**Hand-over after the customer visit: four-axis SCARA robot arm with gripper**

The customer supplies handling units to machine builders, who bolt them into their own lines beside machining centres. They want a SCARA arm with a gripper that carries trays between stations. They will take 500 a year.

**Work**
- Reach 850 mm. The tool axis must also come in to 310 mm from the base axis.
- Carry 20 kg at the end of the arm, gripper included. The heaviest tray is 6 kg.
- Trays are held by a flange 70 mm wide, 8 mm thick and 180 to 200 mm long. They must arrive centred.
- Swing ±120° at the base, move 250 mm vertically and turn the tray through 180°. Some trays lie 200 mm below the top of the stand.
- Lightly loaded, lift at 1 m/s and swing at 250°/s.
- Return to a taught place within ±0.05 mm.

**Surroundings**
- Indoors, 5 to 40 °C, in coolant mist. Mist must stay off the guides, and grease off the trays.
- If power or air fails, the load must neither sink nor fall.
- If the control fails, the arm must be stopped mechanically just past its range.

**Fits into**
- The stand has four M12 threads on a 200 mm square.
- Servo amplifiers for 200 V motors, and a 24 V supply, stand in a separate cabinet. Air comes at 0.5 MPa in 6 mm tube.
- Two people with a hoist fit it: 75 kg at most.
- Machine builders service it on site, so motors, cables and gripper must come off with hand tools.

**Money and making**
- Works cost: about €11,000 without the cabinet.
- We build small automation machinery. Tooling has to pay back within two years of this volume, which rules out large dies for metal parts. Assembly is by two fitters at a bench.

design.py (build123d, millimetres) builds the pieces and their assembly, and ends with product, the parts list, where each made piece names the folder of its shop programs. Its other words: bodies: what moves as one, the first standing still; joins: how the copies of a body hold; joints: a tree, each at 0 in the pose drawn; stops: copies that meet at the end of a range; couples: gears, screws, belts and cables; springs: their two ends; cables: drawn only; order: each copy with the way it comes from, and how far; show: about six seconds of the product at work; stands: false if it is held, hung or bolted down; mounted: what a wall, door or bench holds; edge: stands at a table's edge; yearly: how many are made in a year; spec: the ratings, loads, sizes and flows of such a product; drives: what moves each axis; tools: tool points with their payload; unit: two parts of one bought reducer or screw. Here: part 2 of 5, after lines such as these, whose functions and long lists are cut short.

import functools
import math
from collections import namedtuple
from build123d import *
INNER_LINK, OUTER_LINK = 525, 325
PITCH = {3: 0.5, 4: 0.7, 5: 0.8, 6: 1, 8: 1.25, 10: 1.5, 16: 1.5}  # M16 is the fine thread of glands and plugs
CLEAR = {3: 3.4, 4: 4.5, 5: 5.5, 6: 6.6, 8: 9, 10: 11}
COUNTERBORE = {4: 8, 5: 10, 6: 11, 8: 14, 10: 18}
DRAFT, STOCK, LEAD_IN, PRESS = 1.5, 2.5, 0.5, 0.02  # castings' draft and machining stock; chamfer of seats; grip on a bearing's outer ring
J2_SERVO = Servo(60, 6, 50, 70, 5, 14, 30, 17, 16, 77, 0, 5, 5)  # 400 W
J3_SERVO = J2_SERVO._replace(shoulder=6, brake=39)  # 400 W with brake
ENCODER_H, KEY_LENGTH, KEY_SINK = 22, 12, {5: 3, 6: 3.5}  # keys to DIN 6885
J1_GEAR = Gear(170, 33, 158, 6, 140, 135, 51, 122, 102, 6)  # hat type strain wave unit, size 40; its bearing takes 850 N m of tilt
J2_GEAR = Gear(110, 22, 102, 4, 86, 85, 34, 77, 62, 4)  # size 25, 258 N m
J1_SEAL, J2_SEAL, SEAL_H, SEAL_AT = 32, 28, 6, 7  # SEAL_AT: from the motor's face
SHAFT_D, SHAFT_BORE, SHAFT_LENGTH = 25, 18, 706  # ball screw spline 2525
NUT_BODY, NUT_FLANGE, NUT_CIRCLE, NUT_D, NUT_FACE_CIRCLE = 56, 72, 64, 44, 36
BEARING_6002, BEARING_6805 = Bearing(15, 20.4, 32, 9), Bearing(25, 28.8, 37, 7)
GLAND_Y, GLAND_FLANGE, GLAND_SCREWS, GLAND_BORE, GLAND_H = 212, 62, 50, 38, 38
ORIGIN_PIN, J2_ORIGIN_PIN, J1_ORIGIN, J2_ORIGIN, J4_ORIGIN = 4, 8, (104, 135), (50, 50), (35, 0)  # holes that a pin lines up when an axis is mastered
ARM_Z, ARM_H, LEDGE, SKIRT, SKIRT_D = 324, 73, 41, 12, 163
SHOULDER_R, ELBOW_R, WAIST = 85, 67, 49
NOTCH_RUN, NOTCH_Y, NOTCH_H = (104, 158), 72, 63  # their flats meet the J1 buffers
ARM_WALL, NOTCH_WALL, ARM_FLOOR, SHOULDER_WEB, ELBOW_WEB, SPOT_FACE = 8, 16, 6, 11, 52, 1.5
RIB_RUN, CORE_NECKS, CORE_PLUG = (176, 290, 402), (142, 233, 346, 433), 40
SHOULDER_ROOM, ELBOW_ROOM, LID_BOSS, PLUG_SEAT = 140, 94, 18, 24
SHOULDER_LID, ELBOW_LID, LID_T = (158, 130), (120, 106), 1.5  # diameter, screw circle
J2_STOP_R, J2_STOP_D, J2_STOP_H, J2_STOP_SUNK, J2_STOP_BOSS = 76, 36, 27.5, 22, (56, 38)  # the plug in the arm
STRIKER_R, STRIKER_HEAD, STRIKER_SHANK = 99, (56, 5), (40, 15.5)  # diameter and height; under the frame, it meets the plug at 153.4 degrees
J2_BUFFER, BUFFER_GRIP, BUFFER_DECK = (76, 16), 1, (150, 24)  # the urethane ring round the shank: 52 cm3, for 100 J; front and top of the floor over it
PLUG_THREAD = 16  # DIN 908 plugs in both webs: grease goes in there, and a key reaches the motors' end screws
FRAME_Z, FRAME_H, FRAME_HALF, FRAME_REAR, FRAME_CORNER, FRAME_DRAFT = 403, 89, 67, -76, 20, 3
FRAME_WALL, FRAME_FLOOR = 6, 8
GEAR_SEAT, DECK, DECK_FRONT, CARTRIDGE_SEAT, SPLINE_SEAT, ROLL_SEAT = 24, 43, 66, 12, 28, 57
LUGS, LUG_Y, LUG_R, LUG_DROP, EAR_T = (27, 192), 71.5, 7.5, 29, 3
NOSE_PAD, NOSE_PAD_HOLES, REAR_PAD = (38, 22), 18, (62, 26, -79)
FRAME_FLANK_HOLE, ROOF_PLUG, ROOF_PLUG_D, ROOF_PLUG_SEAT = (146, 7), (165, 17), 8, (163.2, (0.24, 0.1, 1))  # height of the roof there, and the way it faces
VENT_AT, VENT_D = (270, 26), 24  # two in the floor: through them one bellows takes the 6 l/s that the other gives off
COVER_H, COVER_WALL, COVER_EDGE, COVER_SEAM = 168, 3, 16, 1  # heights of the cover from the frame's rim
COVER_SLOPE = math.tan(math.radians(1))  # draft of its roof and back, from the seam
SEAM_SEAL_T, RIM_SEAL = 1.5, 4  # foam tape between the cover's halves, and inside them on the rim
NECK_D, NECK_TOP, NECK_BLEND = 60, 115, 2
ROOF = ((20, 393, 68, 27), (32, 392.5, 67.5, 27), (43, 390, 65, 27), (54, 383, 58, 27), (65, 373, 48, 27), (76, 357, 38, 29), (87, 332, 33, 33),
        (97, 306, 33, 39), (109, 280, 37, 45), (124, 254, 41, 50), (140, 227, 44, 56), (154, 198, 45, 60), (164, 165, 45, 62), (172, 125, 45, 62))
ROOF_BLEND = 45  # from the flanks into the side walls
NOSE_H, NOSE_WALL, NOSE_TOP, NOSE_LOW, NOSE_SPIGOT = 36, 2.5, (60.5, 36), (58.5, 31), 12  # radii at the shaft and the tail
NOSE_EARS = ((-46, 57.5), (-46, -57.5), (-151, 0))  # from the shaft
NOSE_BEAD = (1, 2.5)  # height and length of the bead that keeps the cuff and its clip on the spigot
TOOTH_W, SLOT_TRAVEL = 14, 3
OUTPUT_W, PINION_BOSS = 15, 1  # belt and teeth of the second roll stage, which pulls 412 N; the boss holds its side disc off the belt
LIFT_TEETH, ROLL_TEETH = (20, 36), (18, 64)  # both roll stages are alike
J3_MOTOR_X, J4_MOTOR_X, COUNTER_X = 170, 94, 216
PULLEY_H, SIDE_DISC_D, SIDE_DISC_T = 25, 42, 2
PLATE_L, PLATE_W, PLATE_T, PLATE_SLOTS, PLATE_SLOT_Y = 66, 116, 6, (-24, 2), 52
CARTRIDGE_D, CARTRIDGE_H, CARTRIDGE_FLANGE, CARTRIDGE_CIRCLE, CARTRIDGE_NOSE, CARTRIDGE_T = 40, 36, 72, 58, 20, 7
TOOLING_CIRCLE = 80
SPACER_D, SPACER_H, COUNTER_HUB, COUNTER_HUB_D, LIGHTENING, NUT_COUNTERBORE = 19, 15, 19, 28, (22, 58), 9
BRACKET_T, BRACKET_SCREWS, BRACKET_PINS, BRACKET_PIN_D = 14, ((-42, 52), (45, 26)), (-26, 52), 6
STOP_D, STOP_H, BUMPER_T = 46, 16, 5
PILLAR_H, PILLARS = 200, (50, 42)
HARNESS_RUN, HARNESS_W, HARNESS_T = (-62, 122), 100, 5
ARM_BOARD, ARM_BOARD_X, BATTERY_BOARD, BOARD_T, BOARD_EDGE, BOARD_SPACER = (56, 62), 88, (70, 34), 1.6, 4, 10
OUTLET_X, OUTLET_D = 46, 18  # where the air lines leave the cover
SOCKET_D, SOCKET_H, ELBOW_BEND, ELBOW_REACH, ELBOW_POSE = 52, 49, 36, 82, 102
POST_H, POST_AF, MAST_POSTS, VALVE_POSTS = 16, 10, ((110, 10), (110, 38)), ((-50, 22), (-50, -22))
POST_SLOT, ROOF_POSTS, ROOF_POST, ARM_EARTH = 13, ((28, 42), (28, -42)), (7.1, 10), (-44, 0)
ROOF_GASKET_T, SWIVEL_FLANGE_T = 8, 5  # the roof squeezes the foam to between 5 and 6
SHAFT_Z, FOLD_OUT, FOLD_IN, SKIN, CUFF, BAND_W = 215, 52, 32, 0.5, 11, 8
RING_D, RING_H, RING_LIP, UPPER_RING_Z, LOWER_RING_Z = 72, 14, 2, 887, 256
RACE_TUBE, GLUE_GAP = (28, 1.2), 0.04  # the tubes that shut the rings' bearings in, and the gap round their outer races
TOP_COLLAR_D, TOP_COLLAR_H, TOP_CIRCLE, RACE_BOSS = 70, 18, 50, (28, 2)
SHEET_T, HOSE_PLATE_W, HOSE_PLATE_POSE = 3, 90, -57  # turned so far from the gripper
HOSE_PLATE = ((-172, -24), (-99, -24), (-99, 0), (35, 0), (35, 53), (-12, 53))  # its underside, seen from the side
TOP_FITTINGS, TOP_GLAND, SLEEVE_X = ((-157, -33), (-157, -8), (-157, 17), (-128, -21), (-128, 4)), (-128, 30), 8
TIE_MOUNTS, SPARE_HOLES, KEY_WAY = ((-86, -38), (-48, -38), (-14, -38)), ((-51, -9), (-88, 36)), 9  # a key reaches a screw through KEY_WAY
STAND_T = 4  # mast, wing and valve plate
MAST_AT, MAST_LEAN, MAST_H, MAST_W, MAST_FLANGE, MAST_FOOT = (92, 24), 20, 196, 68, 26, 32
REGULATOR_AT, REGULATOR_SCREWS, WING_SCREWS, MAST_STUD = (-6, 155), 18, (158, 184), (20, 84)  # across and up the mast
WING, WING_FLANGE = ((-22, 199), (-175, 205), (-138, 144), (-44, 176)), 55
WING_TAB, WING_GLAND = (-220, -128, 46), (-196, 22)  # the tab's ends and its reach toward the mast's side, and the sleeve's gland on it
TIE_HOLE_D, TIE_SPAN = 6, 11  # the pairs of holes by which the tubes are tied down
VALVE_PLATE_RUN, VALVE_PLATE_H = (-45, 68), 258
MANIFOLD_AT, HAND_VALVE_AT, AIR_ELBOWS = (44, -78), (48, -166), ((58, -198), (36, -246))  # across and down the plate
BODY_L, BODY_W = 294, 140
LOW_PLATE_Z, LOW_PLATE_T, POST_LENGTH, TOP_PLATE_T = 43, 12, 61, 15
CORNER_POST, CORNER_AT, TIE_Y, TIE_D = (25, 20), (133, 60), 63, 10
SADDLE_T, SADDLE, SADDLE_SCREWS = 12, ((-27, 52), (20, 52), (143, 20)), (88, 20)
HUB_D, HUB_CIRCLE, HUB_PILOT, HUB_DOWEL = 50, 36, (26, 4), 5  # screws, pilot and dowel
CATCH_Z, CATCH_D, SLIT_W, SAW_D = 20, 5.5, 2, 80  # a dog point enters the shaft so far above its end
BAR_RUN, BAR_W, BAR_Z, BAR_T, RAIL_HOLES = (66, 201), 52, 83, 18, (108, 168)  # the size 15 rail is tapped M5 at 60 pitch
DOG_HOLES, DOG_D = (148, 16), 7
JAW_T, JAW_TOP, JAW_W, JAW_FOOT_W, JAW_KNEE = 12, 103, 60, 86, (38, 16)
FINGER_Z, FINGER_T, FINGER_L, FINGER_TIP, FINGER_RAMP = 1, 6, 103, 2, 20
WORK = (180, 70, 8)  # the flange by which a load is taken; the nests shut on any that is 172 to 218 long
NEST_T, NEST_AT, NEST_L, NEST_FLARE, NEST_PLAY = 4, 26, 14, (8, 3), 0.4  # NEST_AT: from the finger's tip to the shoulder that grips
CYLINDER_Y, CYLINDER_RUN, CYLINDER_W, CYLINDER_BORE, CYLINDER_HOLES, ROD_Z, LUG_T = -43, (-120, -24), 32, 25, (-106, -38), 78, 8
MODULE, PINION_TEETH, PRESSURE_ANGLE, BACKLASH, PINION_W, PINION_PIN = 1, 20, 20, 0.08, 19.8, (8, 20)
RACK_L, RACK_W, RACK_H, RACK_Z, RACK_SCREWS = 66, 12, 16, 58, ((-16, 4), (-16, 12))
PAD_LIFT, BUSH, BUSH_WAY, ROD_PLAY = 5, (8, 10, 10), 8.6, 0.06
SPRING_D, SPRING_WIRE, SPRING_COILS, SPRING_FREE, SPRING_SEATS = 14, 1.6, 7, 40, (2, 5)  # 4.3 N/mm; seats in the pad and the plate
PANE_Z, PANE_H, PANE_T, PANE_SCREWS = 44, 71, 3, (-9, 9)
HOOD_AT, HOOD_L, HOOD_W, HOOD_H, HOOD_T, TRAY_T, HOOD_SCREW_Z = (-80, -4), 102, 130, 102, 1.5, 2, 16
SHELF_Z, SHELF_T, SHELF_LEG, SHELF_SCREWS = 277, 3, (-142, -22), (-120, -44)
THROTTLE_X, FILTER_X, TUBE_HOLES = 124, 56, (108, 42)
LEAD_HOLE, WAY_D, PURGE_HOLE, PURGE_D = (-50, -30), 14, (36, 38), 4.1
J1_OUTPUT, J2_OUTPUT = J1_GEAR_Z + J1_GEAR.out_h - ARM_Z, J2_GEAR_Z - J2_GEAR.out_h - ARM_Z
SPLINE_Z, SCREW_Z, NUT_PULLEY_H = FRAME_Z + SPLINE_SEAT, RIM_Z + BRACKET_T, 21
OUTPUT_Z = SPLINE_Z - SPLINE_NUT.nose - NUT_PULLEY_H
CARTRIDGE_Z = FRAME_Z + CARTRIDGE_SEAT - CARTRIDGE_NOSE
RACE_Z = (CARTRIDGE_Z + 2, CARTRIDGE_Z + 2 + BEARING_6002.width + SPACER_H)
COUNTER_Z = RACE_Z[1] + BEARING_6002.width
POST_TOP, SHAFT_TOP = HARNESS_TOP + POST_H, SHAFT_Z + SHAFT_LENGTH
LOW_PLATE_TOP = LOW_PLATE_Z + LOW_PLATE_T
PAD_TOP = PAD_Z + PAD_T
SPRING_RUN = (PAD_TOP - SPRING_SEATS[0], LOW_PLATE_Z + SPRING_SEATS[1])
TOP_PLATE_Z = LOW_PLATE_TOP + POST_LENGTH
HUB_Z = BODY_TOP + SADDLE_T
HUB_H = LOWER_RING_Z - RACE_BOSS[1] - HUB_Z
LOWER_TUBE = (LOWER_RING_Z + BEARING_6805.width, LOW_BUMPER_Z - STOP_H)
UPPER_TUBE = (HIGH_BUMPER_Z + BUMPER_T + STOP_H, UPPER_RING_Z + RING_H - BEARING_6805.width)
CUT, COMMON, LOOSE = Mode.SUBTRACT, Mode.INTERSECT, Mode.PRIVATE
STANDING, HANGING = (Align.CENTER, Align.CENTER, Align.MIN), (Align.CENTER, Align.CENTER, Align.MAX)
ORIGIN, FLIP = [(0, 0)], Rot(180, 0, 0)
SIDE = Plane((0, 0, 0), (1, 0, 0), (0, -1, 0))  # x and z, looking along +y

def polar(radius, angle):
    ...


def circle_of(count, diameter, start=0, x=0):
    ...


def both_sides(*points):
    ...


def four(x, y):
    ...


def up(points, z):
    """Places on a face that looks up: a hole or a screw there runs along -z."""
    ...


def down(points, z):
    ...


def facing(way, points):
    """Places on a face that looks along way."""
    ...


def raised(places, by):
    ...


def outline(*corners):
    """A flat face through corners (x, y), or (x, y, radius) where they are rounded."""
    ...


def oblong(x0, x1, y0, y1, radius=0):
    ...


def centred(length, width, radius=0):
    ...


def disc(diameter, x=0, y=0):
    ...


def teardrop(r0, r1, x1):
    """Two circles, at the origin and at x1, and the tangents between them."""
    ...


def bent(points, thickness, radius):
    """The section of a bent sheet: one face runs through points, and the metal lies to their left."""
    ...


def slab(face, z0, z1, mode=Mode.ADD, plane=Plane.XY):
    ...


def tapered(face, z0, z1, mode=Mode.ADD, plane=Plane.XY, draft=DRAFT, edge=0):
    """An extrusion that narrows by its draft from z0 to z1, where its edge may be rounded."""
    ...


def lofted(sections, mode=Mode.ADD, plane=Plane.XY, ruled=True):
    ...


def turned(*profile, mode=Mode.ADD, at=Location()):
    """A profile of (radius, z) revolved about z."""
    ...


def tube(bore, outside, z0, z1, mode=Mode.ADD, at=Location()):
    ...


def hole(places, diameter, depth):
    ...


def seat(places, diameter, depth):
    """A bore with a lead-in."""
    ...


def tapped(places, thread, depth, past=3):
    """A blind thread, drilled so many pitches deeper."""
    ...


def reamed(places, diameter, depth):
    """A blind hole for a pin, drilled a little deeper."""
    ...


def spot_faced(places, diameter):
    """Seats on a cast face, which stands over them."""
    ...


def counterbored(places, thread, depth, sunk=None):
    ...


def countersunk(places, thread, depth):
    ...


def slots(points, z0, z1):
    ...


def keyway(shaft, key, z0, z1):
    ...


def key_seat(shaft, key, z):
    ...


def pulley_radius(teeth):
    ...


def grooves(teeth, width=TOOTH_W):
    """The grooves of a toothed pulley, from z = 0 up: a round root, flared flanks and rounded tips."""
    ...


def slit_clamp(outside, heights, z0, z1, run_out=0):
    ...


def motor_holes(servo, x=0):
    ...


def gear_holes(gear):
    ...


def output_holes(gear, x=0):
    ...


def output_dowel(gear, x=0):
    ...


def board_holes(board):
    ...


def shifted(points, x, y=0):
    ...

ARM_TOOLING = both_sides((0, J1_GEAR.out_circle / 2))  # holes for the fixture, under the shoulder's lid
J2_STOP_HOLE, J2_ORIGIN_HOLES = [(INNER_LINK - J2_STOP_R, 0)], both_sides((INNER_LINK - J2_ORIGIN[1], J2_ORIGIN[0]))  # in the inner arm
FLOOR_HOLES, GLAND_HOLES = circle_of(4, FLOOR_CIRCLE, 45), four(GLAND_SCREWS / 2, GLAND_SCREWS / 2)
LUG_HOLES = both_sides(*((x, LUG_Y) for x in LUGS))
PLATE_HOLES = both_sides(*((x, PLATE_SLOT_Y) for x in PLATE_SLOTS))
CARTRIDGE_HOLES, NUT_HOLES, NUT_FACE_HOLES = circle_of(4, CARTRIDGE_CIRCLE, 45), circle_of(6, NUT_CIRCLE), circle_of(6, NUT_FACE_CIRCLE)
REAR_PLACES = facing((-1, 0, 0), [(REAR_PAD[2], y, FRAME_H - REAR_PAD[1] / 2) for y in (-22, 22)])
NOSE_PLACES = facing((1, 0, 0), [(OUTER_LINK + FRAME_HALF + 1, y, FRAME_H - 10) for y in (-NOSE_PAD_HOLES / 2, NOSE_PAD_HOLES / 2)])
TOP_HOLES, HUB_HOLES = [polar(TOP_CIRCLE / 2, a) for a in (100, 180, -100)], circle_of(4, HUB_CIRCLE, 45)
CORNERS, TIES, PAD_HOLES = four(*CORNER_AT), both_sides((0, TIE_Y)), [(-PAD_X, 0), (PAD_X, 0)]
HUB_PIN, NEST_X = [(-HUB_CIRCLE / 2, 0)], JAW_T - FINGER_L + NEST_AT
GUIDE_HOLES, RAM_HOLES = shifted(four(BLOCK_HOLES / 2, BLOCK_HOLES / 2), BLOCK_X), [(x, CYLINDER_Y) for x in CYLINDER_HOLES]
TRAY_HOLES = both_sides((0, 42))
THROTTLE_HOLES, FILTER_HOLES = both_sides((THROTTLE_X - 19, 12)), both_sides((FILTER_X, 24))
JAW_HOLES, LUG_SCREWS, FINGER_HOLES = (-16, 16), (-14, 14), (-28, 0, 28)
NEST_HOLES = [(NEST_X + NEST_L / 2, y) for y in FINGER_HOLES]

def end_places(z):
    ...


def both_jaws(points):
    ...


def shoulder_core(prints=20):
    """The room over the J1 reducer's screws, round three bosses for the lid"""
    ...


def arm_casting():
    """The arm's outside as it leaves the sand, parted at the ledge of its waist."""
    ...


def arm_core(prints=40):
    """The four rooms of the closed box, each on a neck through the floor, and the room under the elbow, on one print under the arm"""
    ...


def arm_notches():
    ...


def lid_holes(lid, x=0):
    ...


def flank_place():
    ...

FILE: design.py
def make_inner_arm():
    elbow, shoulder_web, elbow_web = [(INNER_LINK, 0)], SHOULDER_WEB - J1_OUTPUT, J2_OUTPUT - ELBOW_WEB
    with BuildPart() as arm:
        add(arm_casting())
        add([arm_core(), shoulder_core()], mode=CUT)
        slab(disc(3 * SHOULDER_R), -30, -SKIRT, CUT)
        for notch in arm_notches():
            slab(notch, -1, NOTCH_H, CUT)
        seat(down([(x, 0) for x in CORE_NECKS], 0), CORE_PLUG, ARM_FLOOR)
        tapped(flank_place(), 4, 6)
        # Shoulder
        seat(down(ORIGIN, -SKIRT), J1_GEAR.out_d, SKIRT + J1_OUTPUT)
        hole(up(ORIGIN, ARM_H), SHOULDER_LID[0] + 2, LID_T)
        spot_faced(up(output_holes(J1_GEAR), SHOULDER_WEB), COUNTERBORE[J1_GEAR.screw])
        hole(down(output_holes(J1_GEAR) + ARM_TOOLING, J1_OUTPUT), CLEAR[J1_GEAR.screw], shoulder_web + SPOT_FACE)
        reamed(down(output_dowel(J1_GEAR), J1_OUTPUT), J1_GEAR.dowel, 13)
        spot_faced(up(ORIGIN, SHOULDER_WEB), PLUG_SEAT)
        hole(up(ORIGIN, SHOULDER_WEB), PLUG_THREAD, shoulder_web)
        tapped(up(lid_holes(SHOULDER_LID), ARM_H - LID_T), 4, 9)
        reamed(down([(J1_ORIGIN[0], 0)], -SKIRT), ORIGIN_PIN, 10)
        # Elbow
        seat(up(elbow, ARM_H), J2_GEAR.out_d, ARM_H - J2_OUTPUT)
        hole(down(elbow, 0), ELBOW_LID[0] + 2, LID_T)
        spot_faced(down(output_holes(J2_GEAR, INNER_LINK), ELBOW_WEB), COUNTERBORE[J2_GEAR.screw])
        hole(down(output_holes(J2_GEAR, INNER_LINK), ELBOW_WEB), CLEAR[J2_GEAR.screw], elbow_web)
        reamed(up(output_dowel(J2_GEAR, INNER_LINK), J2_OUTPUT), J2_GEAR.dowel, 11)
        spot_faced(down(elbow, ELBOW_WEB), PLUG_SEAT)
        hole(down(elbow, ELBOW_WEB), PLUG_THREAD, elbow_web)
        tapped(down(lid_holes(ELBOW_LID, INNER_LINK), LID_T), 4, 9)
        seat(up(J2_STOP_HOLE, ARM_H), J2_STOP_D, J2_STOP_SUNK)
        hole(up(J2_STOP_HOLE, ARM_H), 8, J2_STOP_BOSS[1])
        hole(up(J2_ORIGIN_HOLES, ARM_H), J2_ORIGIN_PIN, ARM_H)
    return arm.part


def make_j2_stop():
    """Sunk in the inner arm."""
    r, c = J2_STOP_D / 2 - 0.02, LEAD_IN
    with BuildPart() as stop:
        turned((0, 0), (r - c, 0), (r, c), (r, J2_STOP_H), (0, J2_STOP_H))
        countersunk(up(ORIGIN, J2_STOP_H), 8, J2_STOP_H)
    return stop.part


def make_j2_striker():
    """Its shank is pressed into the urethane ring in the frame, and its head runs in the gap between the arms; z = 0 lies under the frame."""
    (head, low), (shank, top) = STRIKER_HEAD, STRIKER_SHANK
    with BuildPart() as striker:
        turned((0, -low), (head / 2, -low), (head / 2, 0), (shank / 2, 0), (shank / 2, top - 3), (shank / 2 - 1, top), (0, top))
    return striker.part


def round_lid(lid):
    with BuildPart() as plate:
        Cylinder(lid[0] / 2, LID_T, align=STANDING)
        hole(up(lid_holes(lid), LID_T), CLEAR[4], LID_T)
    return plate.part


def make_shoulder_lid():
    return round_lid(SHOULDER_LID)


def make_elbow_lid():
    return round_lid(ELBOW_LID)


# ================================================================ outer arm
def frame_plan(inset, corner=FRAME_CORNER):
    half, rear = FRAME_HALF - inset, FRAME_REAR + inset
    return outline((rear, -half, corner - inset), (OUTER_LINK + half, -half, half), (OUTER_LINK + half, half, half), (rear, half, corner - inset))


def frame_inset(z):
    return (FRAME_H - z) * math.tan(math.radians(FRAME_DRAFT))


@functools.cache
def frame_casting():
    """The outside of the tub as it leaves the sand, parted at its rim."""
    top = FRAME_H + STOCK
    with BuildPart() as casting:
        tapered(frame_plan(frame_inset(top)), top, -STOCK, draft=FRAME_DRAFT)
        for x, y in LUG_HOLES:
            side = math.copysign(1, y)
            tapered(Pos(x, y - side * 4.5) * centred(2 * LUG_R + 2, 2 * LUG_R + 7, LUG_R + 1), top, FRAME_H - LUG_DROP, edge=6)
        tapered(oblong(OUTER_LINK + 58, OUTER_LINK + FRAME_HALF + 1.3, -NOSE_PAD[0] / 2, NOSE_PAD[0] / 2, 4), top, FRAME_H - NOSE_PAD[1])
        tapered(oblong(REAR_PAD[2] - STOCK, FRAME_REAR + 5, -REAR_PAD[0] / 2, REAR_PAD[0] / 2, 3), top, FRAME_H - REAR_PAD[1])
        tapered(disc(J2_GEAR.outer - 2 * STOCK), -STOCK, GEAR_SEAT - STOCK, CUT, edge=3)
        tapered(disc(J2_BUFFER[0] - 2 * STOCK, STRIKER_R), -STOCK, J2_BUFFER[1] - STOCK, CUT, edge=3)
    return casting.part


@functools.cache
def frame_core(prints=30):
    """The room in the tub, round the decks over the elbow's reducer and its buffer, and the drives' bosses"""
    top = FRAME_H + STOCK
    with BuildPart() as core:
        tapered(frame_plan(frame_inset(top) + FRAME_WALL), top, FRAME_FLOOR, draft=FRAME_DRAFT)
        tapered(oblong(-120, DECK_FRONT, -100, 100), 0, DECK + 2, CUT, edge=4)
        tapered(oblong(0, BUFFER_DECK[0], -100, 100), 0, BUFFER_DECK[1], CUT, edge=4)
        tapered(disc(CARTRIDGE_FLANGE + 8, COUNTER_X), 0, CARTRIDGE_SEAT + 2, CUT)
        tapered(disc(NUT_FLANGE + 8, OUTER_LINK), 0, SPLINE_SEAT + 2, CUT)
        for side in (1, -1):
            for x, height in ((J4_MOTOR_X, ROLL_SEAT + 2), (J3_MOTOR_X, top)):
                tapered(Pos(x + sum(PLATE_SLOTS) / 2, side * (PLATE_SLOT_Y + 11)) * centred(46, 40, 10), 0, height, CUT)
            (rear_x, rear_y), front = BRACKET_SCREWS
            tapered(Pos(OUTER_LINK + (rear_x + BRACKET_PINS[0]) / 2, side * (rear_y + 10)) * centred(38, 40, 10), 0, top, CUT)
            tapered(Pos(OUTER_LINK + front[0], side * front[1]) * Rot(0, 0, side * 30) * oblong(-10, 30, -11, 11, 10), 0, top, CUT)
        fillet(core.faces().sort_by(Axis.Z)[0].outer_wire().edges(), 3)
        tapered(frame_plan(FRAME_WALL / 2), top, top + prints)
    return core.part


def frame_seats():
    """Faces that are milled inside the frame, with their heights"""
    return [(centred(2 * PILLARS[0] + 22, 2 * PILLARS[1] + 22, 10.5), DECK), (Pos(J4_MOTOR_X - 6, 0) * centred(PLATE_L + 24, PLATE_W + 2, 10.5), ROLL_SEAT),
            (disc(CARTRIDGE_FLANGE + 12, COUNTER_X), CARTRIDGE_SEAT), (disc(NUT_FLANGE + 10, OUTER_LINK), SPLINE_SEAT)]


FRAME_FLANK_PLACE = facing((0, 1, 0), [(FRAME_FLANK_HOLE[0], FRAME_HALF - frame_inset(FRAME_FLANK_HOLE[1] + 2), FRAME_FLANK_HOLE[1])])


def make_frame():
    gear, servo, shaft = J2_GEAR, J2_SERVO, [(OUTER_LINK, 0)]
    with BuildPart() as frame:
        add(frame_casting())
        add(frame_core(), mode=CUT)
        slab(oblong(REAR_PAD[2], 2 * OUTER_LINK, -100, 100), 0, FRAME_H, COMMON)
        for face, z in frame_seats():
            slab(face, z, FRAME_H, CUT)
        tapped(up(LUG_HOLES, FRAME_H), 4, 10)
        hole(up(LUG_HOLES, FRAME_H), 4 - PITCH[4], LUG_DROP)  # right through, for the fixture
        hole(NOSE_PLACES, 4, 12)
        tapped(FRAME_FLANK_PLACE, 4, 6)
        # Seats and threads
        seat(down(ORIGIN, 0), gear.outer, GEAR_SEAT)
        seat(down(ORIGIN, GEAR_SEAT), J2_SEAL, DECK - SEAL_AT - GEAR_SEAT)
        seat(up(ORIGIN, DECK), servo.pilot, 4)
        hole(up(ORIGIN, DECK), J2_SEAL - 6, DECK)
        tapped(down(gear_holes(gear), GEAR_SEAT), gear.screw, 10)
        tapped(up(motor_holes(servo), DECK), servo.screw, 10)
        tapped(up(four(*PILLARS), DECK), 6, 12)
        seat(down([(STRIKER_R, 0)], 0), *J2_BUFFER)
        hole(down(both_sides(VENT_AT), 0), VENT_D, FRAME_FLOOR)
        reamed(down([J2_ORIGIN], 0), J2_ORIGIN_PIN, 10)
        reamed(down(shifted([J4_ORIGIN], OUTER_LINK), 0), ORIGIN_PIN, 10)
        tapped(down(shifted(NOSE_EARS[:2], OUTER_LINK), 0), 4, 9)
        hole(down(shifted(NOSE_EARS[2:], OUTER_LINK), 0), 4, FRAME_FLOOR + 1)
        tapped(up(shifted(PLATE_HOLES, J4_MOTOR_X), ROLL_SEAT) + up(shifted(PLATE_HOLES, J3_MOTOR_X), FRAME_H), 5, 11)
        hole(up([(COUNTER_X, 0)], CARTRIDGE_SEAT), CARTRIDGE_D + 4, CARTRIDGE_SEAT)
        hole(up(shifted(CARTRIDGE_HOLES, COUNTER_X), CARTRIDGE_SEAT), 5, CARTRIDGE_SEAT)
        seat(up(shaft, SPLINE_SEAT), NUT_BODY, SPLINE_SEAT)
        tapped(up(shifted(NUT_HOLES, OUTER_LINK), SPLINE_SEAT), 4, 10)
        tapped(up(shifted(both_sides(*BRACKET_SCREWS), OUTER_LINK), FRAME_H), 6, 13)
        reamed(up(shifted(both_sides(BRACKET_PINS), OUTER_LINK), FRAME_H), BRACKET_PIN_D, 12)
        hole(REAR_PLACES, 5, 12)
    return frame.part


def roof_sections(wall):
    """Level sections of the cover's slope, a wall's thickness in: a round nose, and flanks that blend into the sides."""
    wide, sections = FRAME_HALF + 0.6 - wall, []
    for k, (z, tip, radius, angle) in enumerate(ROOF):
        below, above = ROOF[max(k - 1, 0)], ROOF[min(k + 1, len(ROOF) - 1)]
        inset, drop = polar(wall, math.degrees(math.atan2(below[1] - above[1], above[0] - below[0])))
        apex = tip - radius + (radius - inset) / math.sin(math.radians(angle))
        back = apex - wide / math.tan(math.radians(angle))
        sections.append((z - drop, outline((tip - 500, -wide), (back, -wide, ROOF_BLEND - wall), (apex, 0, radius - inset), (back, wide, ROOF_BLEND - wall), (tip - 500, wide))))
    return sections


@functools.cache
def cover_body(wall=0):
    """The left half of the main cover as one solid, or with a wall the room in it. It runs on below the rim and past the seam."""
    half, rear, nose, top = FRAME_HALF - wall, FRAME_REAR + wall, OUTER_LINK + FRAME_HALF - wall, COVER_H - wall
    lean, past, low = COVER_SLOPE, -5 - wall, -10 - wall
    with BuildPart() as slope:
        lofted(roof_sections(wall), ruled=False)
        slab(oblong(-160, 420, -90, 90), -30, ROOF[0][0] + 3)
        slab(disc(NECK_D - 2 * wall, OUTER_LINK), 60, NECK_TOP + 10 + wall)
        fillet([e for e in slope.edges().filter_by(GeomType.BSPLINE) if abs(math.hypot((e @ 0.5).X - OUTER_LINK, (e @ 0.5).Y) - NECK_D / 2 + wall) < 0.01], NECK_BLEND + wall)
    with BuildPart() as body:
        slab(outline((rear + past * lean, past), (nose + 10, past), (nose + 10, half), (rear + half * lean, half, FRAME_CORNER - wall)), low, top + 5)
        slab(outline((past - 1, top - (past - 1) * lean), (100, top - 100 * lean), (100, top + 9), (past - 1, top + 9)), -200, 500, CUT, Plane.YZ)
        crown = body.faces().sort_by(Axis.Z)[-1].edges()
        fillet([e for e in crown if e.center().Y > 0 and e.center().X < nose], COVER_EDGE - wall)
        slab(outline((-200, -half), (nose, -half, half), (nose, half, half), (-200, half)), low, top + 5, COMMON)
        add(slope.part, mode=COMMON)
        if not wall:  # a bead under the bellows' cuff
            z, r = NECK_TOP - CUFF, NECK_D / 2
            turned((r - 1, z - 3), (r + 1.3, z - 1), (r + 1.3, z), (r - 1, z), at=Pos(OUTER_LINK, 0))
    return body.part


def cover_ears():
    with BuildPart() as ears:
        for x in LUGS:
            slab(outline((x - LUG_R - 2, FRAME_HALF - 1), (x + LUG_R + 2, FRAME_HALF - 1), (x + LUG_R - 1, LUG_Y + 6, 6.5), (x - LUG_R + 1, LUG_Y + 6, 6.5)), 0, EAR_T)
    return ears.part


def cover_trim(side):
    """What a half keeps of its shell: from the rim up to the neck's top, less the openings for conduit, air lines and posts. All open toward the seam, so it slides off sideways."""
    with BuildPart() as keep:
        slab(outline((-100, 0), (450, 0), (450, NECK_TOP), (OUTER_LINK - 40, NECK_TOP), (OUTER_LINK - 40, 200), (-100, 200)), -100, -COVER_SEAM / 2, plane=SIDE)
        hole(up(ORIGIN, 200), SOCKET_D + 2, 60)
        hole(up([(OUTLET_X, 0)], 200), OUTLET_D, 60)
        for x, y in dict(p for p in MAST_POSTS + VALVE_POSTS if p[1] * side > 0).items():  # under the mast and the valve plate
            half, end = POST_SLOT / 2, abs(y) + POST_SLOT / 2
            slab(outline((x - half - 1, -1), (x + half + 1, -1), (x + half, end, half - 1), (x - half, end, half - 1)), 140, 200, CUT)
    return keep.part


@functools.cache
def cover_moulding(side):
    """Either half, lying on the left."""
    with BuildPart() as shell:
        add(cover_body())
        add(cover_body(COVER_WALL), mode=CUT)
        add(cover_trim(side), mode=COMMON)
        add(cover_ears())
    return shell.part

def cover_half(side):
    with BuildPart() as cover:
        add(cover_moulding(side) if side > 0 else cover_moulding(side).mirror(Plane.XZ))
        hole(up([p for p in LUG_HOLES if p[1] * side > 0], EAR_T), CLEAR[4], EAR_T)
        hole(up([p for p in ROOF_POSTS if p[1] * side > 0], COVER_H + 1), CLEAR[4], 8)
        if side > 0:
            hole(up([ROOF_PLUG], COVER_H + 1), ROOF_PLUG_D, 12)
    return cover.part


def make_left_cover():
    return cover_half(1)


def make_right_cover():
    return cover_half(-1)


def seam_seal(k):
    """Tape on the left half's edge, from the rear: up the back to the roof's gasket, on from there to the neck, and down the nose."""
    edges = [face for face in cover_moulding(1).faces().filter_by(Plane.XZ) if face.center().Y < COVER_SEAM and face.area > 300]
    with BuildPart() as seal:
        extrude(Pos(0, (SEAM_SEAL_T - COVER_SEAM) / 2) * sorted(edges, key=lambda face: face.center().X)[k], amount=SEAM_SEAL_T, dir=(0, -1, 0))
    return seal.part


def cover_plan(inset):
    half, rear = FRAME_HALF - inset, FRAME_REAR + inset
    back, nose = (rear + half * COVER_SLOPE, FRAME_CORNER - inset), OUTER_LINK + half
    return outline((rear, 0), (back[0], -half, back[1]), (nose, -half, half), (nose, half, half), (back[0], half, back[1]))


def make_rim_seal():
    """Stuck on the frame's rim; the cover's halves close on it from the sides."""
    with BuildPart() as seal:
        slab(cover_plan(FRAME_WALL - RIM_SEAL) - cover_plan(FRAME_WALL), 0, RIM_SEAL)
    return seal.part


@functools.cache
def nose_body(wall=0):
    """The nose cover's outside, or with a wall its room; the rim is at z = 0, the shaft at the origin."""
    rows = [(z, teardrop(*(a + (b - a) * z / -NOSE_H - wall for a, b in zip(NOSE_TOP, NOSE_LOW)), COUNTER_X - OUTER_LINK)) for z in (0, wall - NOSE_H)]
    with BuildPart() as body:
        lofted(rows)
        fillet(body.faces().sort_by(Axis.Z)[0].edges(), 5 - wall)
        tapered(disc(NECK_D - 2 * wall + 0.2), 3 - NOSE_H, -NOSE_H - NOSE_SPIGOT, draft=0.6)
        if not wall:
            r, end = NECK_D / 2, -NOSE_H - NOSE_SPIGOT
            turned((r - 1, end), (r + 0.2, end), (r + NOSE_BEAD[0], end + 1.2), (r + NOSE_BEAD[0], end + NOSE_BEAD[1] - 0.4), (r - 1, end + NOSE_BEAD[1] + 0.4))
    return body.part


def make_nose_cover():
    with BuildPart() as cover:
        add(nose_body())
        for x, y in NOSE_EARS:
            slab(Pos(x, y) * Rot(0, 0, math.copysign(100, y) if y else 180) * oblong(-16, 5, -8, 8, 6), -EAR_T, 0)
        add(nose_body(NOSE_WALL), mode=CUT)
        hole(up(NOSE_EARS, 0), CLEAR[4], EAR_T)
    return cover.part


# ================================================================ lift and roll drives
def motor_pulley(teeth):
    servo = J3_SERVO
    with BuildPart() as pulley:
        turned(*motor_pulley_profile(teeth), (0, PULLEY_H), (0, 0))
        seat(up(ORIGIN, PULLEY_H), servo.shaft, PULLEY_H)
        keyway(servo.shaft, servo.key, 0, PULLEY_H)
        grooves(teeth)
    return pulley.part


def motor_pulley_profile(teeth):
    r = pulley_radius(teeth)
    return [(r, 0), (r, TOOTH_W), (r + 3, TOOTH_W), (r + 3, TOOTH_W + 2), (12.5, TOOTH_W + 2), (12.5, PULLEY_H - LEAD_IN), (12, PULLEY_H)]


def make_lift_motor_pulley():
    return motor_pulley(LIFT_TEETH[0])


def make_roll_motor_pulley():
    return motor_pulley(ROLL_TEETH[0])


def nut_pulley(teeth, width, origin_holes=()):
    """Screwed to a nut's face, and centred on it by a rim."""
    with BuildPart() as pulley:
        slab(disc(2 * pulley_radius(teeth)), 0, width)
        slab(disc(NUT_D + 6), width, NUT_PULLEY_H + 2)
        seat(up(ORIGIN, NUT_PULLEY_H + 2), NUT_D, 2)
        hole(up(ORIGIN, NUT_PULLEY_H), SHAFT_D + 1, NUT_PULLEY_H)
        hole(down(NUT_FACE_HOLES, 0), CLEAR[5], NUT_PULLEY_H)
        hole(down(NUT_FACE_HOLES, 0), NUT_COUNTERBORE, 6)
        if origin_holes:
            hole(down(origin_holes, 0), ORIGIN_PIN, width)
        grooves(teeth, width)
    return pulley.part


def make_screw_nut_pulley():
    return nut_pulley(LIFT_TEETH[1], TOOTH_W)


def make_spline_nut_pulley():
    return nut_pulley(ROLL_TEETH[1], OUTPUT_W, [J4_ORIGIN])


def make_counter_pulley():
    teeth, bore = ROLL_TEETH[1], BEARING_6002.bore
    with BuildPart() as pulley:
        slab(disc(2 * pulley_radius(teeth)), 0, TOOTH_W)
        slab(disc(COUNTER_HUB_D), TOOTH_W, COUNTER_HUB - 1)
        slab(disc(SPACER_D), COUNTER_HUB - 1, COUNTER_HUB)  # bears on the inner race alone
        seat(up(ORIGIN, COUNTER_HUB), bore, COUNTER_HUB)
        keyway(bore, 5, 0, COUNTER_HUB)
        hole(down(circle_of(6, LIGHTENING[1], 30), 0), LIGHTENING[0], TOOTH_W)
        hole(down(circle_of(3, TOOLING_CIRCLE), 0), CLEAR[5], TOOTH_W)
        grooves(teeth)
    return pulley.part


COUNTER_LENGTH, COUNTER_SHOULDER = COUNTER_Z + COUNTER_HUB - OUTPUT_Z - 0.5, RACE_Z[0] - OUTPUT_Z
COUNTER_KEY = COUNTER_LENGTH - KEY_LENGTH / 2 - 2


def countershaft_profile():
    r, journal = pulley_radius(ROLL_TEETH[0]), BEARING_6002.bore / 2
    return [(SPACER_D / 2, -PINION_BOSS), (SPACER_D / 2, 0), (r, 0), (r, OUTPUT_W), (r + 3, OUTPUT_W), (r + 3, OUTPUT_W + 2), (SPACER_D / 2, OUTPUT_W + 2),
            (SPACER_D / 2, COUNTER_SHOULDER), (journal, COUNTER_SHOULDER), (journal, COUNTER_LENGTH - LEAD_IN), (journal - LEAD_IN, COUNTER_LENGTH)]


def make_countershaft():
    """The second roll stage's pinion is cut on its lower end. Races, spacer and pulley slide on, and the end screw clamps them against the shoulder."""
    with BuildPart() as shaft:
        turned(*countershaft_profile(), (0, COUNTER_LENGTH), (0, -PINION_BOSS))
        tapped(up(ORIGIN, COUNTER_LENGTH) + down(ORIGIN, -PINION_BOSS), 5, 10)
        key_seat(BEARING_6002.bore, 5, COUNTER_KEY)
        grooves(ROLL_TEETH[0], OUTPUT_W)
    return shaft.part


def make_cartridge():
    bearing = BEARING_6002
    with BuildPart() as cartridge:
        slab(disc(CARTRIDGE_D), 0, CARTRIDGE_H)
        slab(disc(CARTRIDGE_FLANGE), CARTRIDGE_NOSE, CARTRIDGE_NOSE + CARTRIDGE_T)
        seat(down(ORIGIN, 0), bearing.outer - PRESS, RACE_Z[0] + bearing.width - CARTRIDGE_Z)
        seat(up(ORIGIN, CARTRIDGE_H), bearing.outer - PRESS, CARTRIDGE_Z + CARTRIDGE_H - RACE_Z[1])
        hole(up(ORIGIN, CARTRIDGE_H), bearing.outer - 4, CARTRIDGE_H)
        slots(CARTRIDGE_HOLES, 0, CARTRIDGE_H)
    return cartridge.part


def make_race_spacer():
    with BuildPart() as spacer:
        tube(BEARING_6002.bore + 0.2, SPACER_D, 0, SPACER_H)
    return spacer.part


def make_side_disc():
    """Holds a small pulley on its shaft, and is its second flange."""
    with BuildPart() as flange:
        tube(CLEAR[5], SIDE_DISC_D, 0, SIDE_DISC_T)
    return flange.part


def make_motor_plate():
    with BuildPart() as plate:
        slab(centred(PLATE_L, PLATE_W, 5), 0, PLATE_T)
        seat(up(ORIGIN, PLATE_T), J3_SERVO.pilot, PLATE_T)
        hole(up(motor_holes(J3_SERVO), PLATE_T), J3_SERVO.screw, PLATE_T)
        slots(PLATE_HOLES, 0, PLATE_T)
    return plate.part


def make_nut_bracket():
    (rear_x, rear_y), (front_x, front_y) = BRACKET_SCREWS
    half = ((rear_x - 9, rear_y + 9, 6), (-12, rear_y + 9, 12), (front_x + 9, front_y + 7, 10))
    with BuildPart() as bracket:
        slab(outline(*half, *((x, -y, r) for x, y, r in half[::-1])), 0, BRACKET_T)
        seat(up(ORIGIN, BRACKET_T), NUT_BODY, BRACKET_T)
        hole(up(NUT_HOLES, BRACKET_T), 4, BRACKET_T)
        counterbored(up(both_sides(*BRACKET_SCREWS), BRACKET_T), 6, BRACKET_T)
        hole(up(both_sides(BRACKET_PINS), BRACKET_T), BRACKET_PIN_D, BRACKET_T)
    return bracket.part


def make_stop_collar():
    with BuildPart() as collar:
        slab(disc(STOP_D), 0, STOP_H)
        seat(up(ORIGIN, STOP_H), SHAFT_D, STOP_H)
        slit_clamp(STOP_D, [STOP_H / 2], 0, STOP_H)
    return collar.part


def make_harness_plate():
    with BuildPart() as plate:
        slab(oblong(*HARNESS_RUN, -HARNESS_W / 2, HARNESS_W / 2, 10), 0, HARNESS_T)
        hole(up(ORIGIN, HARNESS_T), GLAND_BORE + 2, HARNESS_T)
        hole(up([(OUTLET_X, 0)], HARNESS_T), OUTLET_D, HARNESS_T)
        hole(up(four(*PILLARS), HARNESS_T), CLEAR[6], HARNESS_T)
        hole(up(GLAND_HOLES, HARNESS_T), CLEAR[4], HARNESS_T)
        hole(up(MAST_POSTS + VALVE_POSTS, HARNESS_T), CLEAR[6], HARNESS_T)
        hole(up(ROOF_POSTS, HARNESS_T), ROOF_POST[0], HARNESS_T)
        hole(up([ARM_EARTH], HARNESS_T), CLEAR[5], HARNESS_T)
        hole(up(shifted(board_holes(ARM_BOARD), ARM_BOARD_X), HARNESS_T), CLEAR[3], HARNESS_T)
    return plate.part


def make_roof_gasket():
    """Lies on the harness plate and hugs the posts: it shuts the roof's slots, and the gap round the socket, from below."""
    t, half = ROOF_GASKET_T, HARNESS_W / 2 + 1
    with BuildPart() as gasket:
        slab(oblong(*HARNESS_RUN, -half, half, 10), 0, t)
        slab(centred(GLAND_FLANGE, GLAND_FLANGE, 6), 0, t, CUT)
        for x, y in four(PILLARS[0], PILLARS[1] + 12):  # notches for the pillars' screws
            slab(Pos(x, y) * centred(13, 36, 5), 0, t, CUT)
        hole(up([(OUTLET_X, 0)], t), OUTLET_D, t)
        hole(up([*MAST_POSTS, *VALVE_POSTS, ARM_EARTH], t), POST_AF, t)
        hole(up(ROOF_POSTS, t), ROOF_POST[0], t)
    return gasket.part


# ================================================================ the shaft's ends
def make_bellows_ring():
    """Carries a bellows' moving cuff on a sealed bearing, which goes in at z = 0 with retaining compound."""
    bearing, r = BEARING_6805, RING_D / 2
    with BuildPart() as ring:
        turned((0, 0), (r + RING_LIP, 0), (r + RING_LIP, RING_LIP), (r, RING_LIP), (r, RING_H - LEAD_IN), (r - LEAD_IN, RING_H), (0, RING_H))
        seat(down(ORIGIN, 0), bearing.outer + GLUE_GAP, bearing.width)
        hole(up(ORIGIN, RING_H), bearing.outer - 4, RING_H)
    return ring.part


def race_tube(run):
    """Stands between a ring's inner race and the stop collar."""
    with BuildPart() as part:
        tube(RACE_TUBE[0] - 2 * RACE_TUBE[1], RACE_TUBE[0], 0, run[1] - run[0])
    return part.part


def make_lower_tube():
    return race_tube(LOWER_TUBE)


def make_upper_tube():
    return race_tube(UPPER_TUBE)


def make_top_collar():
    with BuildPart() as collar:
        slab(disc(TOP_COLLAR_D), 0, TOP_COLLAR_H)
        slab(disc(RACE_BOSS[0]), -RACE_BOSS[1], 0)
        hole(up(ORIGIN, TOP_COLLAR_H), SHAFT_D, TOP_COLLAR_H + RACE_BOSS[1])
        tapped(up(TOP_HOLES, TOP_COLLAR_H), 5, 11)
        slit_clamp(TOP_COLLAR_D, [TOP_COLLAR_H / 2], -RACE_BOSS[1], TOP_COLLAR_H)
    return collar.part


def make_hose_plate():
    low, top = HOSE_PLATE[0][1] + SHEET_T, HOSE_PLATE[-1][1]
    with BuildPart() as plate:
        slab(bent(HOSE_PLATE, SHEET_T, SHEET_T), -HOSE_PLATE_W / 2, HOSE_PLATE_W / 2, plane=SIDE)
        hole(up(TOP_HOLES, SHEET_T), CLEAR[5], SHEET_T)
        hole(up(TOP_FITTINGS, low), 12.5, SHEET_T)
        hole(up([TOP_GLAND], low), 16.5, SHEET_T)
        hole(up([(SLEEVE_X, 0)], top), 25.5, SHEET_T)
        hole(up([(x, y) for x, y in TOP_HOLES if x > HOSE_PLATE[-1][0]], top), KEY_WAY, SHEET_T)
        hole(up(SPARE_HOLES, SHEET_T), CLEAR[4], SHEET_T)
    return plate.part


HUB_CLAMPS, HUB_SEAT = (HUB_H - 10, HUB_H - 28), SHAFT_Z - HUB_Z
CATCH_PLACE = facing((0, 1, 0), [(0, HUB_D / 2, HUB_SEAT + CATCH_Z)])


def make_tool_hub():
    """Slit down to the shaft's end only, so that its foot stays stiff. A dog point clocks it, and keeps it on if the clamp slips."""
    top, pilot = HUB_H + RACE_BOSS[1], HUB_PILOT[0] / 2 - 0.02
    with BuildPart() as hub:
        slab(disc(HUB_D), 0, HUB_H)
        slab(disc(RACE_BOSS[0]), HUB_H, top)
        turned((0, 0), (pilot, 0), (pilot, LEAD_IN - HUB_PILOT[1]), (pilot - LEAD_IN, -HUB_PILOT[1]), (0, -HUB_PILOT[1]))
        seat(up(ORIGIN, top), SHAFT_D, top - HUB_SEAT)
        hole(up(ORIGIN, top), SHAFT_BORE, top + HUB_PILOT[1])
        tapped(down(HUB_HOLES, 0), 6, 15)
        reamed(down(HUB_PIN, 0), HUB_DOWEL, 10)
        hole(CATCH_PLACE, 8, HUB_D / 2)
        slit_clamp(HUB_D, HUB_CLAMPS, HUB_SEAT, top, SAW_D / 2)
    return hub.part


# ================================================================ air services
LEANING = Rot(0, -MAST_LEAN, 0)  # from the mast's foot to its web
WING_PLACES = [LEANING * place for place in facing((0, 1, 0), [(12 - MAST_FLANGE, MAST_W / 2, z) for z in WING_SCREWS])]
REGULATOR_PLACES = [LEANING * place for place in facing((-1, 0, 0), [(0, REGULATOR_AT[0] + side * REGULATOR_SCREWS / 2, REGULATOR_AT[1]) for side in (1, -1)])]
STUD_PLACE = [LEANING * place for place in facing((1, 0, 0), [(STAND_T, *MAST_STUD)])]


def tie_seat(point, along, out):
    """Where a bundle lies on a sheet: it runs along x, and z points out of the sheet."""
    return Location(Plane(point, along, out))


def tie_holes(*seats):
    return [seat * place for seat in seats for place in up(both_sides((0, TIE_SPAN / 2)), 0)]


MAST_TIE = LEANING * tie_seat((12 - MAST_FLANGE - TIE_SPAN / 2, -MAST_W / 2, 110), (0, 0, 1), (0, -1, 0))  # one leg of this tie goes round the flange's edge


def make_mast():
    """A leaning channel; the origin lies under the bend of its foot."""
    t, half, shoulder = STAND_T, MAST_W / 2, 20
    with BuildPart() as mast:
        slab(bent((polar(shoulder, 90 + MAST_LEAN), (0, 0), (MAST_FOOT, 0)), t, t), 2 * t - half + 1, half - 2 * t - 1, plane=SIDE)
        channel = bent(((t - MAST_FLANGE, -half), (t, -half), (t, half), (t - MAST_FLANGE, half)), t, t)
        slab(channel, shoulder, MAST_H, plane=Plane(LEANING))
        hole(up(shifted(MAST_POSTS, -MAST_AT[0], -MAST_AT[1]), t), CLEAR[6], t)
        hole(REGULATOR_PLACES, CLEAR[5], t)
        hole(WING_PLACES + STUD_PLACE, 5, t)
        hole(tie_holes(MAST_TIE)[1:], TIE_HOLE_D, t)
    return mast.part


WING_FOLD = Plane((*WING[2], 0), Vector(WING[3]) - Vector(WING[2]), (0, 0, 1))
WING_TIES = [Location(WING_FOLD) * tie_seat((run, -2 * STAND_T, WING_FLANGE / 2 + 3), (-1, 0, 0), (0, -1, 0)) for run in (70, 16)]
WING_TOP = WING[1][1] + 2 * STAND_T
WING_HOLES = [(p.position.X + MAST_AT[0], p.position.Z) for p in WING_PLACES]


def make_wing():
    """Anchors the hoses to the hand: they are tied under its flange, and their sleeve starts on its tab. x along the arm, y up from the mast's foot, z toward the mast."""
    t, run, (rear, front, reach), (corner, edge) = STAND_T, (Vector(WING[3]) - Vector(WING[2])).length, WING_TAB, WING[1]
    with BuildPart() as wing:
        slab(outline((WING_HOLES[1][0] + 7, WING_HOLES[1][1] + 9, 4), (*WING[0], 4), (front + 2, edge), *WING[1:],
                     (WING_HOLES[0][0] - 9, WING_HOLES[0][1] - 9, 6), (WING_HOLES[0][0] + 10, WING_HOLES[0][1] - 7, 4)), -t, 0)
        slab(bent(((2, 0), (-t, 0), (-t, WING_FLANGE)), t, t), 2, run - 8, plane=Plane(WING_FOLD.origin, WING_FOLD.y_dir, WING_FOLD.x_dir))
        slab(bent(((edge + t, 2 * t), (edge + t, 0), (edge - 2, 0)), t, t), corner + 2, front, plane=Plane.YZ)
        slab(outline((front, 6), (front, reach, 6), (rear, reach, 12), (rear, -2, 12), (corner - 2, -2, 2), (corner - 2, 6)), -WING_TOP, t - WING_TOP, plane=SIDE)
        hole(up(WING_HOLES, 0), CLEAR[5], t)
        hole(facing((0, 1, 0), [(WING_GLAND[0], WING_TOP, WING_GLAND[1])]), 25.5, t)
        hole(tie_holes(*WING_TIES), TIE_HOLE_D, t)
    return wing.part


VALVE_FACE = Location(Plane((REAR_PAD[2] - STAND_T, 0, 0), (0, -1, 0), (-1, 0, 0)))  # the plate's back: x to the right side, y up
MANIFOLD_PLACE, HAND_VALVE_PLACE = (VALVE_FACE * Pos(-y, z) for y, z in (MANIFOLD_AT, HAND_VALVE_AT))
AIR_ELBOW_PLACES = [VALVE_FACE * Pos(-y, z) for y, z in AIR_ELBOWS]
VALVE_TIE = VALVE_FACE * Pos(-VALVE_PLATE_RUN[0] - 10, MANIFOLD_AT[1])
MANIFOLD_HOLES, HAND_VALVE_HOLES = both_sides((0, 46)), both_sides((12, 13))
VALVE_PLACES = [MANIFOLD_PLACE * p for p in up(MANIFOLD_HOLES, 0)] + [HAND_VALVE_PLACE * p for p in up(HAND_VALVE_HOLES, 0)] + AIR_ELBOW_PLACES


def make_valve_plate():
    """Hangs down the outer arm's back; z = 0 lies on its posts."""
    x, t = REAR_PAD[2], STAND_T
    with BuildPart() as plate:
        slab(bent(((x, -VALVE_PLATE_H), (x, 0), (VALVE_POSTS[0][0] + 10, 0)), t, t), -VALVE_PLATE_RUN[1], -VALVE_PLATE_RUN[0], plane=SIDE)
        hole(up(VALVE_POSTS, t), CLEAR[6], t)
        hole([Pos(0, 0, FRAME_Z - POST_TOP) * p for p in raised(REAR_PLACES, t)], CLEAR[5], t)
        hole(VALVE_PLACES, 4, t)
        hole(tie_holes(VALVE_TIE), TIE_HOLE_D, t)
    return plate.part


# ================================================================ gripper
SHELF_PLACES = facing((0, 1, 0), [(x, BODY_W / 2, TOP_PLATE_T / 2) for x in SHELF_SCREWS])


def bush_seats(places, t):
    seat(places, BUSH[1], BUSH[2])
    hole(places, BUSH_WAY, t)


def make_top_plate():
    t = TOP_PLATE_T
    with BuildPart() as plate:
        slab(centred(BODY_L, BODY_W, 2), 0, t)
        counterbored(up(CORNERS, t), 6, t)
        bush_seats(down(TIES, 0), t)
        hole(up(HUB_PIN, t), HUB_DOWEL, t)
        hole(up(HUB_HOLES, t), CLEAR[6], t)
        hole(up(ORIGIN + both_sides(TUBE_HOLES) + [LEAD_HOLE], t), WAY_D, t)
        hole(up(both_sides(SADDLE_SCREWS), t), 5, t)
        hole(up([PURGE_HOLE], t), PURGE_D, t)
        hole(up(shifted(TRAY_HOLES, *HOOD_AT), t), 4, t)
        tapped(end_places(t / 2), 4, 8)
        tapped(SHELF_PLACES, 5, 10)
    return plate.part


def make_bottom_plate():
    t = LOW_PLATE_T
    with BuildPart() as plate:
        slab(centred(BODY_L, BODY_W, 2), 0, t)
        counterbored(down(CORNERS, 0), 6, t, 6)
        counterbored(down(both_jaws(GUIDE_HOLES), 0), 4, t)
        counterbored(down(both_jaws(RAM_HOLES), 0), 5, t)
        bush_seats(up(TIES, t), t)
        hole(down(PAD_HOLES, 0), SPRING_D + 1, SPRING_SEATS[1])
        hole(up(ORIGIN, t), 6, t)
        tapped(end_places(t / 2), 4, 8)
    return plate.part


def make_corner_post():
    with BuildPart() as post:
        Box(*CORNER_POST, POST_LENGTH, align=STANDING)
        tapped(up(ORIGIN, POST_LENGTH) + down(ORIGIN, 0), 6, 12)
        hole(facing((0, 1, 0), [(0, CORNER_POST[1] / 2, POST_LENGTH / 2 + dz) for dz in PANE_SCREWS]), 4, CORNER_POST[1])
    return post.part


TIE_STEPS = (LOW_PLATE_TOP - PAD_TOP, TOP_PLATE_Z - PAD_LIFT - PAD_TOP, TOP_PLATE_Z + BUSH[2] - PAD_TOP)


def make_tie_post():
    """Carries the pad, and slides in a bush in either plate; its shoulders end the pad's travel."""
    (low, high, top), r, c = TIE_STEPS, (BUSH[0] - ROD_PLAY) / 2, LEAD_IN
    with BuildPart() as post:
        turned((0, 0), (r - c, 0), (r, c), (r, low), (TIE_D / 2, low), (TIE_D / 2, high), (r, high), (r, top - c), (r - c, top), (0, top))
        tapped(down(ORIGIN, 0), 4, 11)
    return post.part


def make_pad_spring():
    return ring(SPRING_D - 2 * SPRING_WIRE, SPRING_D, SPRING_RUN[1] - SPRING_RUN[0])


def make_saddle():
    """Between the tool hub and the top plate; it carries the throttles and the filter."""
    t = SADDLE_T
    with BuildPart() as saddle:
        slab(outline(*((x, y, 5) for x, y in SADDLE), *((x, -y, 5) for x, y in SADDLE[::-1])), 0, t)
        seat(up(ORIGIN, t), HUB_PILOT[0], t)
        hole(up(HUB_HOLES, t), CLEAR[6], t)
        counterbored(up(both_sides(SADDLE_SCREWS), t), 5, t)
        hole(up(THROTTLE_HOLES + FILTER_HOLES, t), 4, t)
        hole(up(HUB_PIN, t), HUB_DOWEL, t)
        hole(up([PURGE_HOLE], t), 5, t)
    return saddle.part


def bar_places(x, offsets):
    return facing((1 if x == BAR_RUN[1] else -1, 0, 0), [(x, y, BAR_T / 2) for y in offsets])


def make_slide_bar():
    with BuildPart() as bar:
        slab(oblong(*BAR_RUN, -BAR_W / 2, BAR_W / 2), 0, BAR_T)
        counterbored(up([(x, 0) for x in RAIL_HOLES], BAR_T), 5, BAR_T)
        hole(up(both_sides(DOG_HOLES), BAR_T), DOG_D, BAR_T)
        tapped(bar_places(BAR_RUN[1], JAW_HOLES), 6, 13)
        tapped(bar_places(BAR_RUN[0], LUG_SCREWS), 5, 11)
    return bar.part


JAW_FOOT, BAR_MID = FINGER_Z + FINGER_T, BAR_Z + BAR_T / 2


def make_jaw():
    """Drawn lying: x across the gripper, y up from the finger, z outward."""
    half = ((JAW_FOOT_W / 2, 0), (JAW_FOOT_W / 2, JAW_KNEE[1] - JAW_FOOT), (JAW_W / 2, JAW_KNEE[0] - JAW_FOOT, 9), (JAW_W / 2, JAW_TOP - JAW_FOOT, 2))
    with BuildPart() as jaw:
        slab(outline(*half, *((-c[0], *c[1:]) for c in half[::-1])), 0, JAW_T)
        counterbored(up([(y, BAR_MID - JAW_FOOT) for y in JAW_HOLES], JAW_T), 6, JAW_T)
        tapped(facing((0, -1, 0), [(y, 0, JAW_T / 2) for y in FINGER_HOLES]), 5, 11)
    return jaw.part


def make_finger():
    """Slides under the load's flange, on a ramp; the origin lies under the jaw's inner face."""
    tip, ramp = JAW_T - FINGER_L, (FINGER_T - FINGER_TIP) / math.tan(math.radians(FINGER_RAMP))
    with BuildPart() as finger:
        slab(outline((JAW_T + 2, -JAW_FOOT_W / 2, 2), (JAW_T + 2, JAW_FOOT_W / 2, 2), (tip, JAW_FOOT_W / 2, 8), (tip, -JAW_FOOT_W / 2, 8)), 0, FINGER_T)
        slab(outline((tip, FINGER_TIP), (tip + ramp, FINGER_T), (tip, FINGER_T)), -JAW_FOOT_W, JAW_FOOT_W, CUT, SIDE)
        countersunk(down([(JAW_T / 2, y) for y in FINGER_HOLES], 0), 5, FINGER_T)
        hole(up(NEST_HOLES, FINGER_T), 4, FINGER_T)
    return finger.part


def make_nest():
    """Lies on the finger. Its shoulder grips the end of the load's flange, and its flared horns hold it sideways."""
    slot_y, horn, side = (WORK[1] + NEST_PLAY) / 2, NEST_X - NEST_L, JAW_FOOT_W / 2
    half = ((NEST_X + NEST_L, side, 2), (horn, side, 2), (horn, slot_y + NEST_FLARE[1], 2), (horn + NEST_FLARE[0], slot_y, 5), (NEST_X, slot_y, 1))
    with BuildPart() as nest:
        slab(outline(*half, *((x, -y, r) for x, y, r in half[::-1])), 0, NEST_T)
        countersunk(up(NEST_HOLES, NEST_T), 4, NEST_T)
    return nest.part

PINION_R, RACK_END = MODULE * PINION_TEETH / 2, BAR_RUN[0] - LUG_T
RACK_FACE, RACK_GAPS = MODULE - PINION_R, range(-2, int(RACK_END / math.pi / MODULE) + 1)
RACK_PLACES = facing((1, 0, 0), [(RACK_END, y, z) for y, z in RACK_SCREWS])


def make_drive_lug():
    """Joins slide bar, piston rod and rack. Drawn lying: x across the gripper, y up from the bar's middle, z along the bar."""
    rod, rack = ROD_Z - BAR_MID, RACK_Z - BAR_MID
    with BuildPart() as lug:
        slab(outline((23, 8, 3), (-30, 8, 6), (CYLINDER_Y - 9, rod + 6, 5), (CYLINDER_Y - 9, rod - 9, 5), (RACK_FACE - RACK_W - 3, rack - 1, 3), (RACK_FACE, rack - 1, 3),
                     (RACK_FACE, -8, 6), (23, -8, 3)), 0, LUG_T)
        hole(up([(y, 0) for y in LUG_SCREWS] + [(CYLINDER_Y, rod)], LUG_T), CLEAR[5], LUG_T)
        hole(up([(y, rack + z) for y, z in RACK_SCREWS], LUG_T), CLEAR[4], LUG_T)
    return lug.part


def make_rack():
    """Drawn where it lies with the right jaw open."""
    flank, root = math.tan(math.radians(PRESSURE_ANGLE)), -PINION_R - 1.25 * MODULE
    half = [((math.pi * MODULE + BACKLASH) / 4 + (y + PINION_R) * flank, y) for y in (root, RACK_FACE)]
    with BuildPart() as rack:
        slab(oblong(RACK_END - RACK_L, RACK_END, RACK_FACE - RACK_W, RACK_FACE), 0, RACK_H)
        with BuildSketch() as gaps:
            with Locations(*((k * math.pi * MODULE, 0) for k in RACK_GAPS)):
                add(outline(*half, *((-x, y) for x, y in half[::-1])))
        extrude(gaps.sketch, amount=RACK_H, dir=(0, 0, 1), mode=CUT)
        tapped(RACK_PLACES, 4, 10)
    return rack.part


def make_pinion():
    """Meshes with both racks, so that the jaws move alike and hold the load centred."""
    pressure, root, tip = math.radians(PRESSURE_ANGLE), PINION_R - 1.25 * MODULE, PINION_R + MODULE
    base, involute = PINION_R * math.cos(pressure), lambda angle: math.tan(angle) - angle
    half = lambda r: math.degrees((math.pi * MODULE - BACKLASH) / 4 / PINION_R + involute(pressure) - involute(math.acos(min(base / r, 1))))
    with BuildSketch(mode=LOOSE) as tooth:
        with BuildLine():
            Polyline((root - 1, 0), polar(root - 1, half(root)), polar(base, half(base)))
            ThreePointArc(*(polar(r, half(r)) for r in (base, PINION_R, tip)))
            RadiusArc(polar(tip, half(tip)), (tip, 0), tip)
            mirror(about=Plane.XZ)
        make_face()
    with BuildPart() as pinion:
        with BuildSketch() as section:
            Circle(root)
            with PolarLocations(0, PINION_TEETH):
                add(tooth.sketch)
        extrude(section.sketch, amount=PINION_W, dir=(0, 0, 1))
        seat(up(ORIGIN, PINION_W), PINION_PIN[0], PINION_W)
    return pinion.part
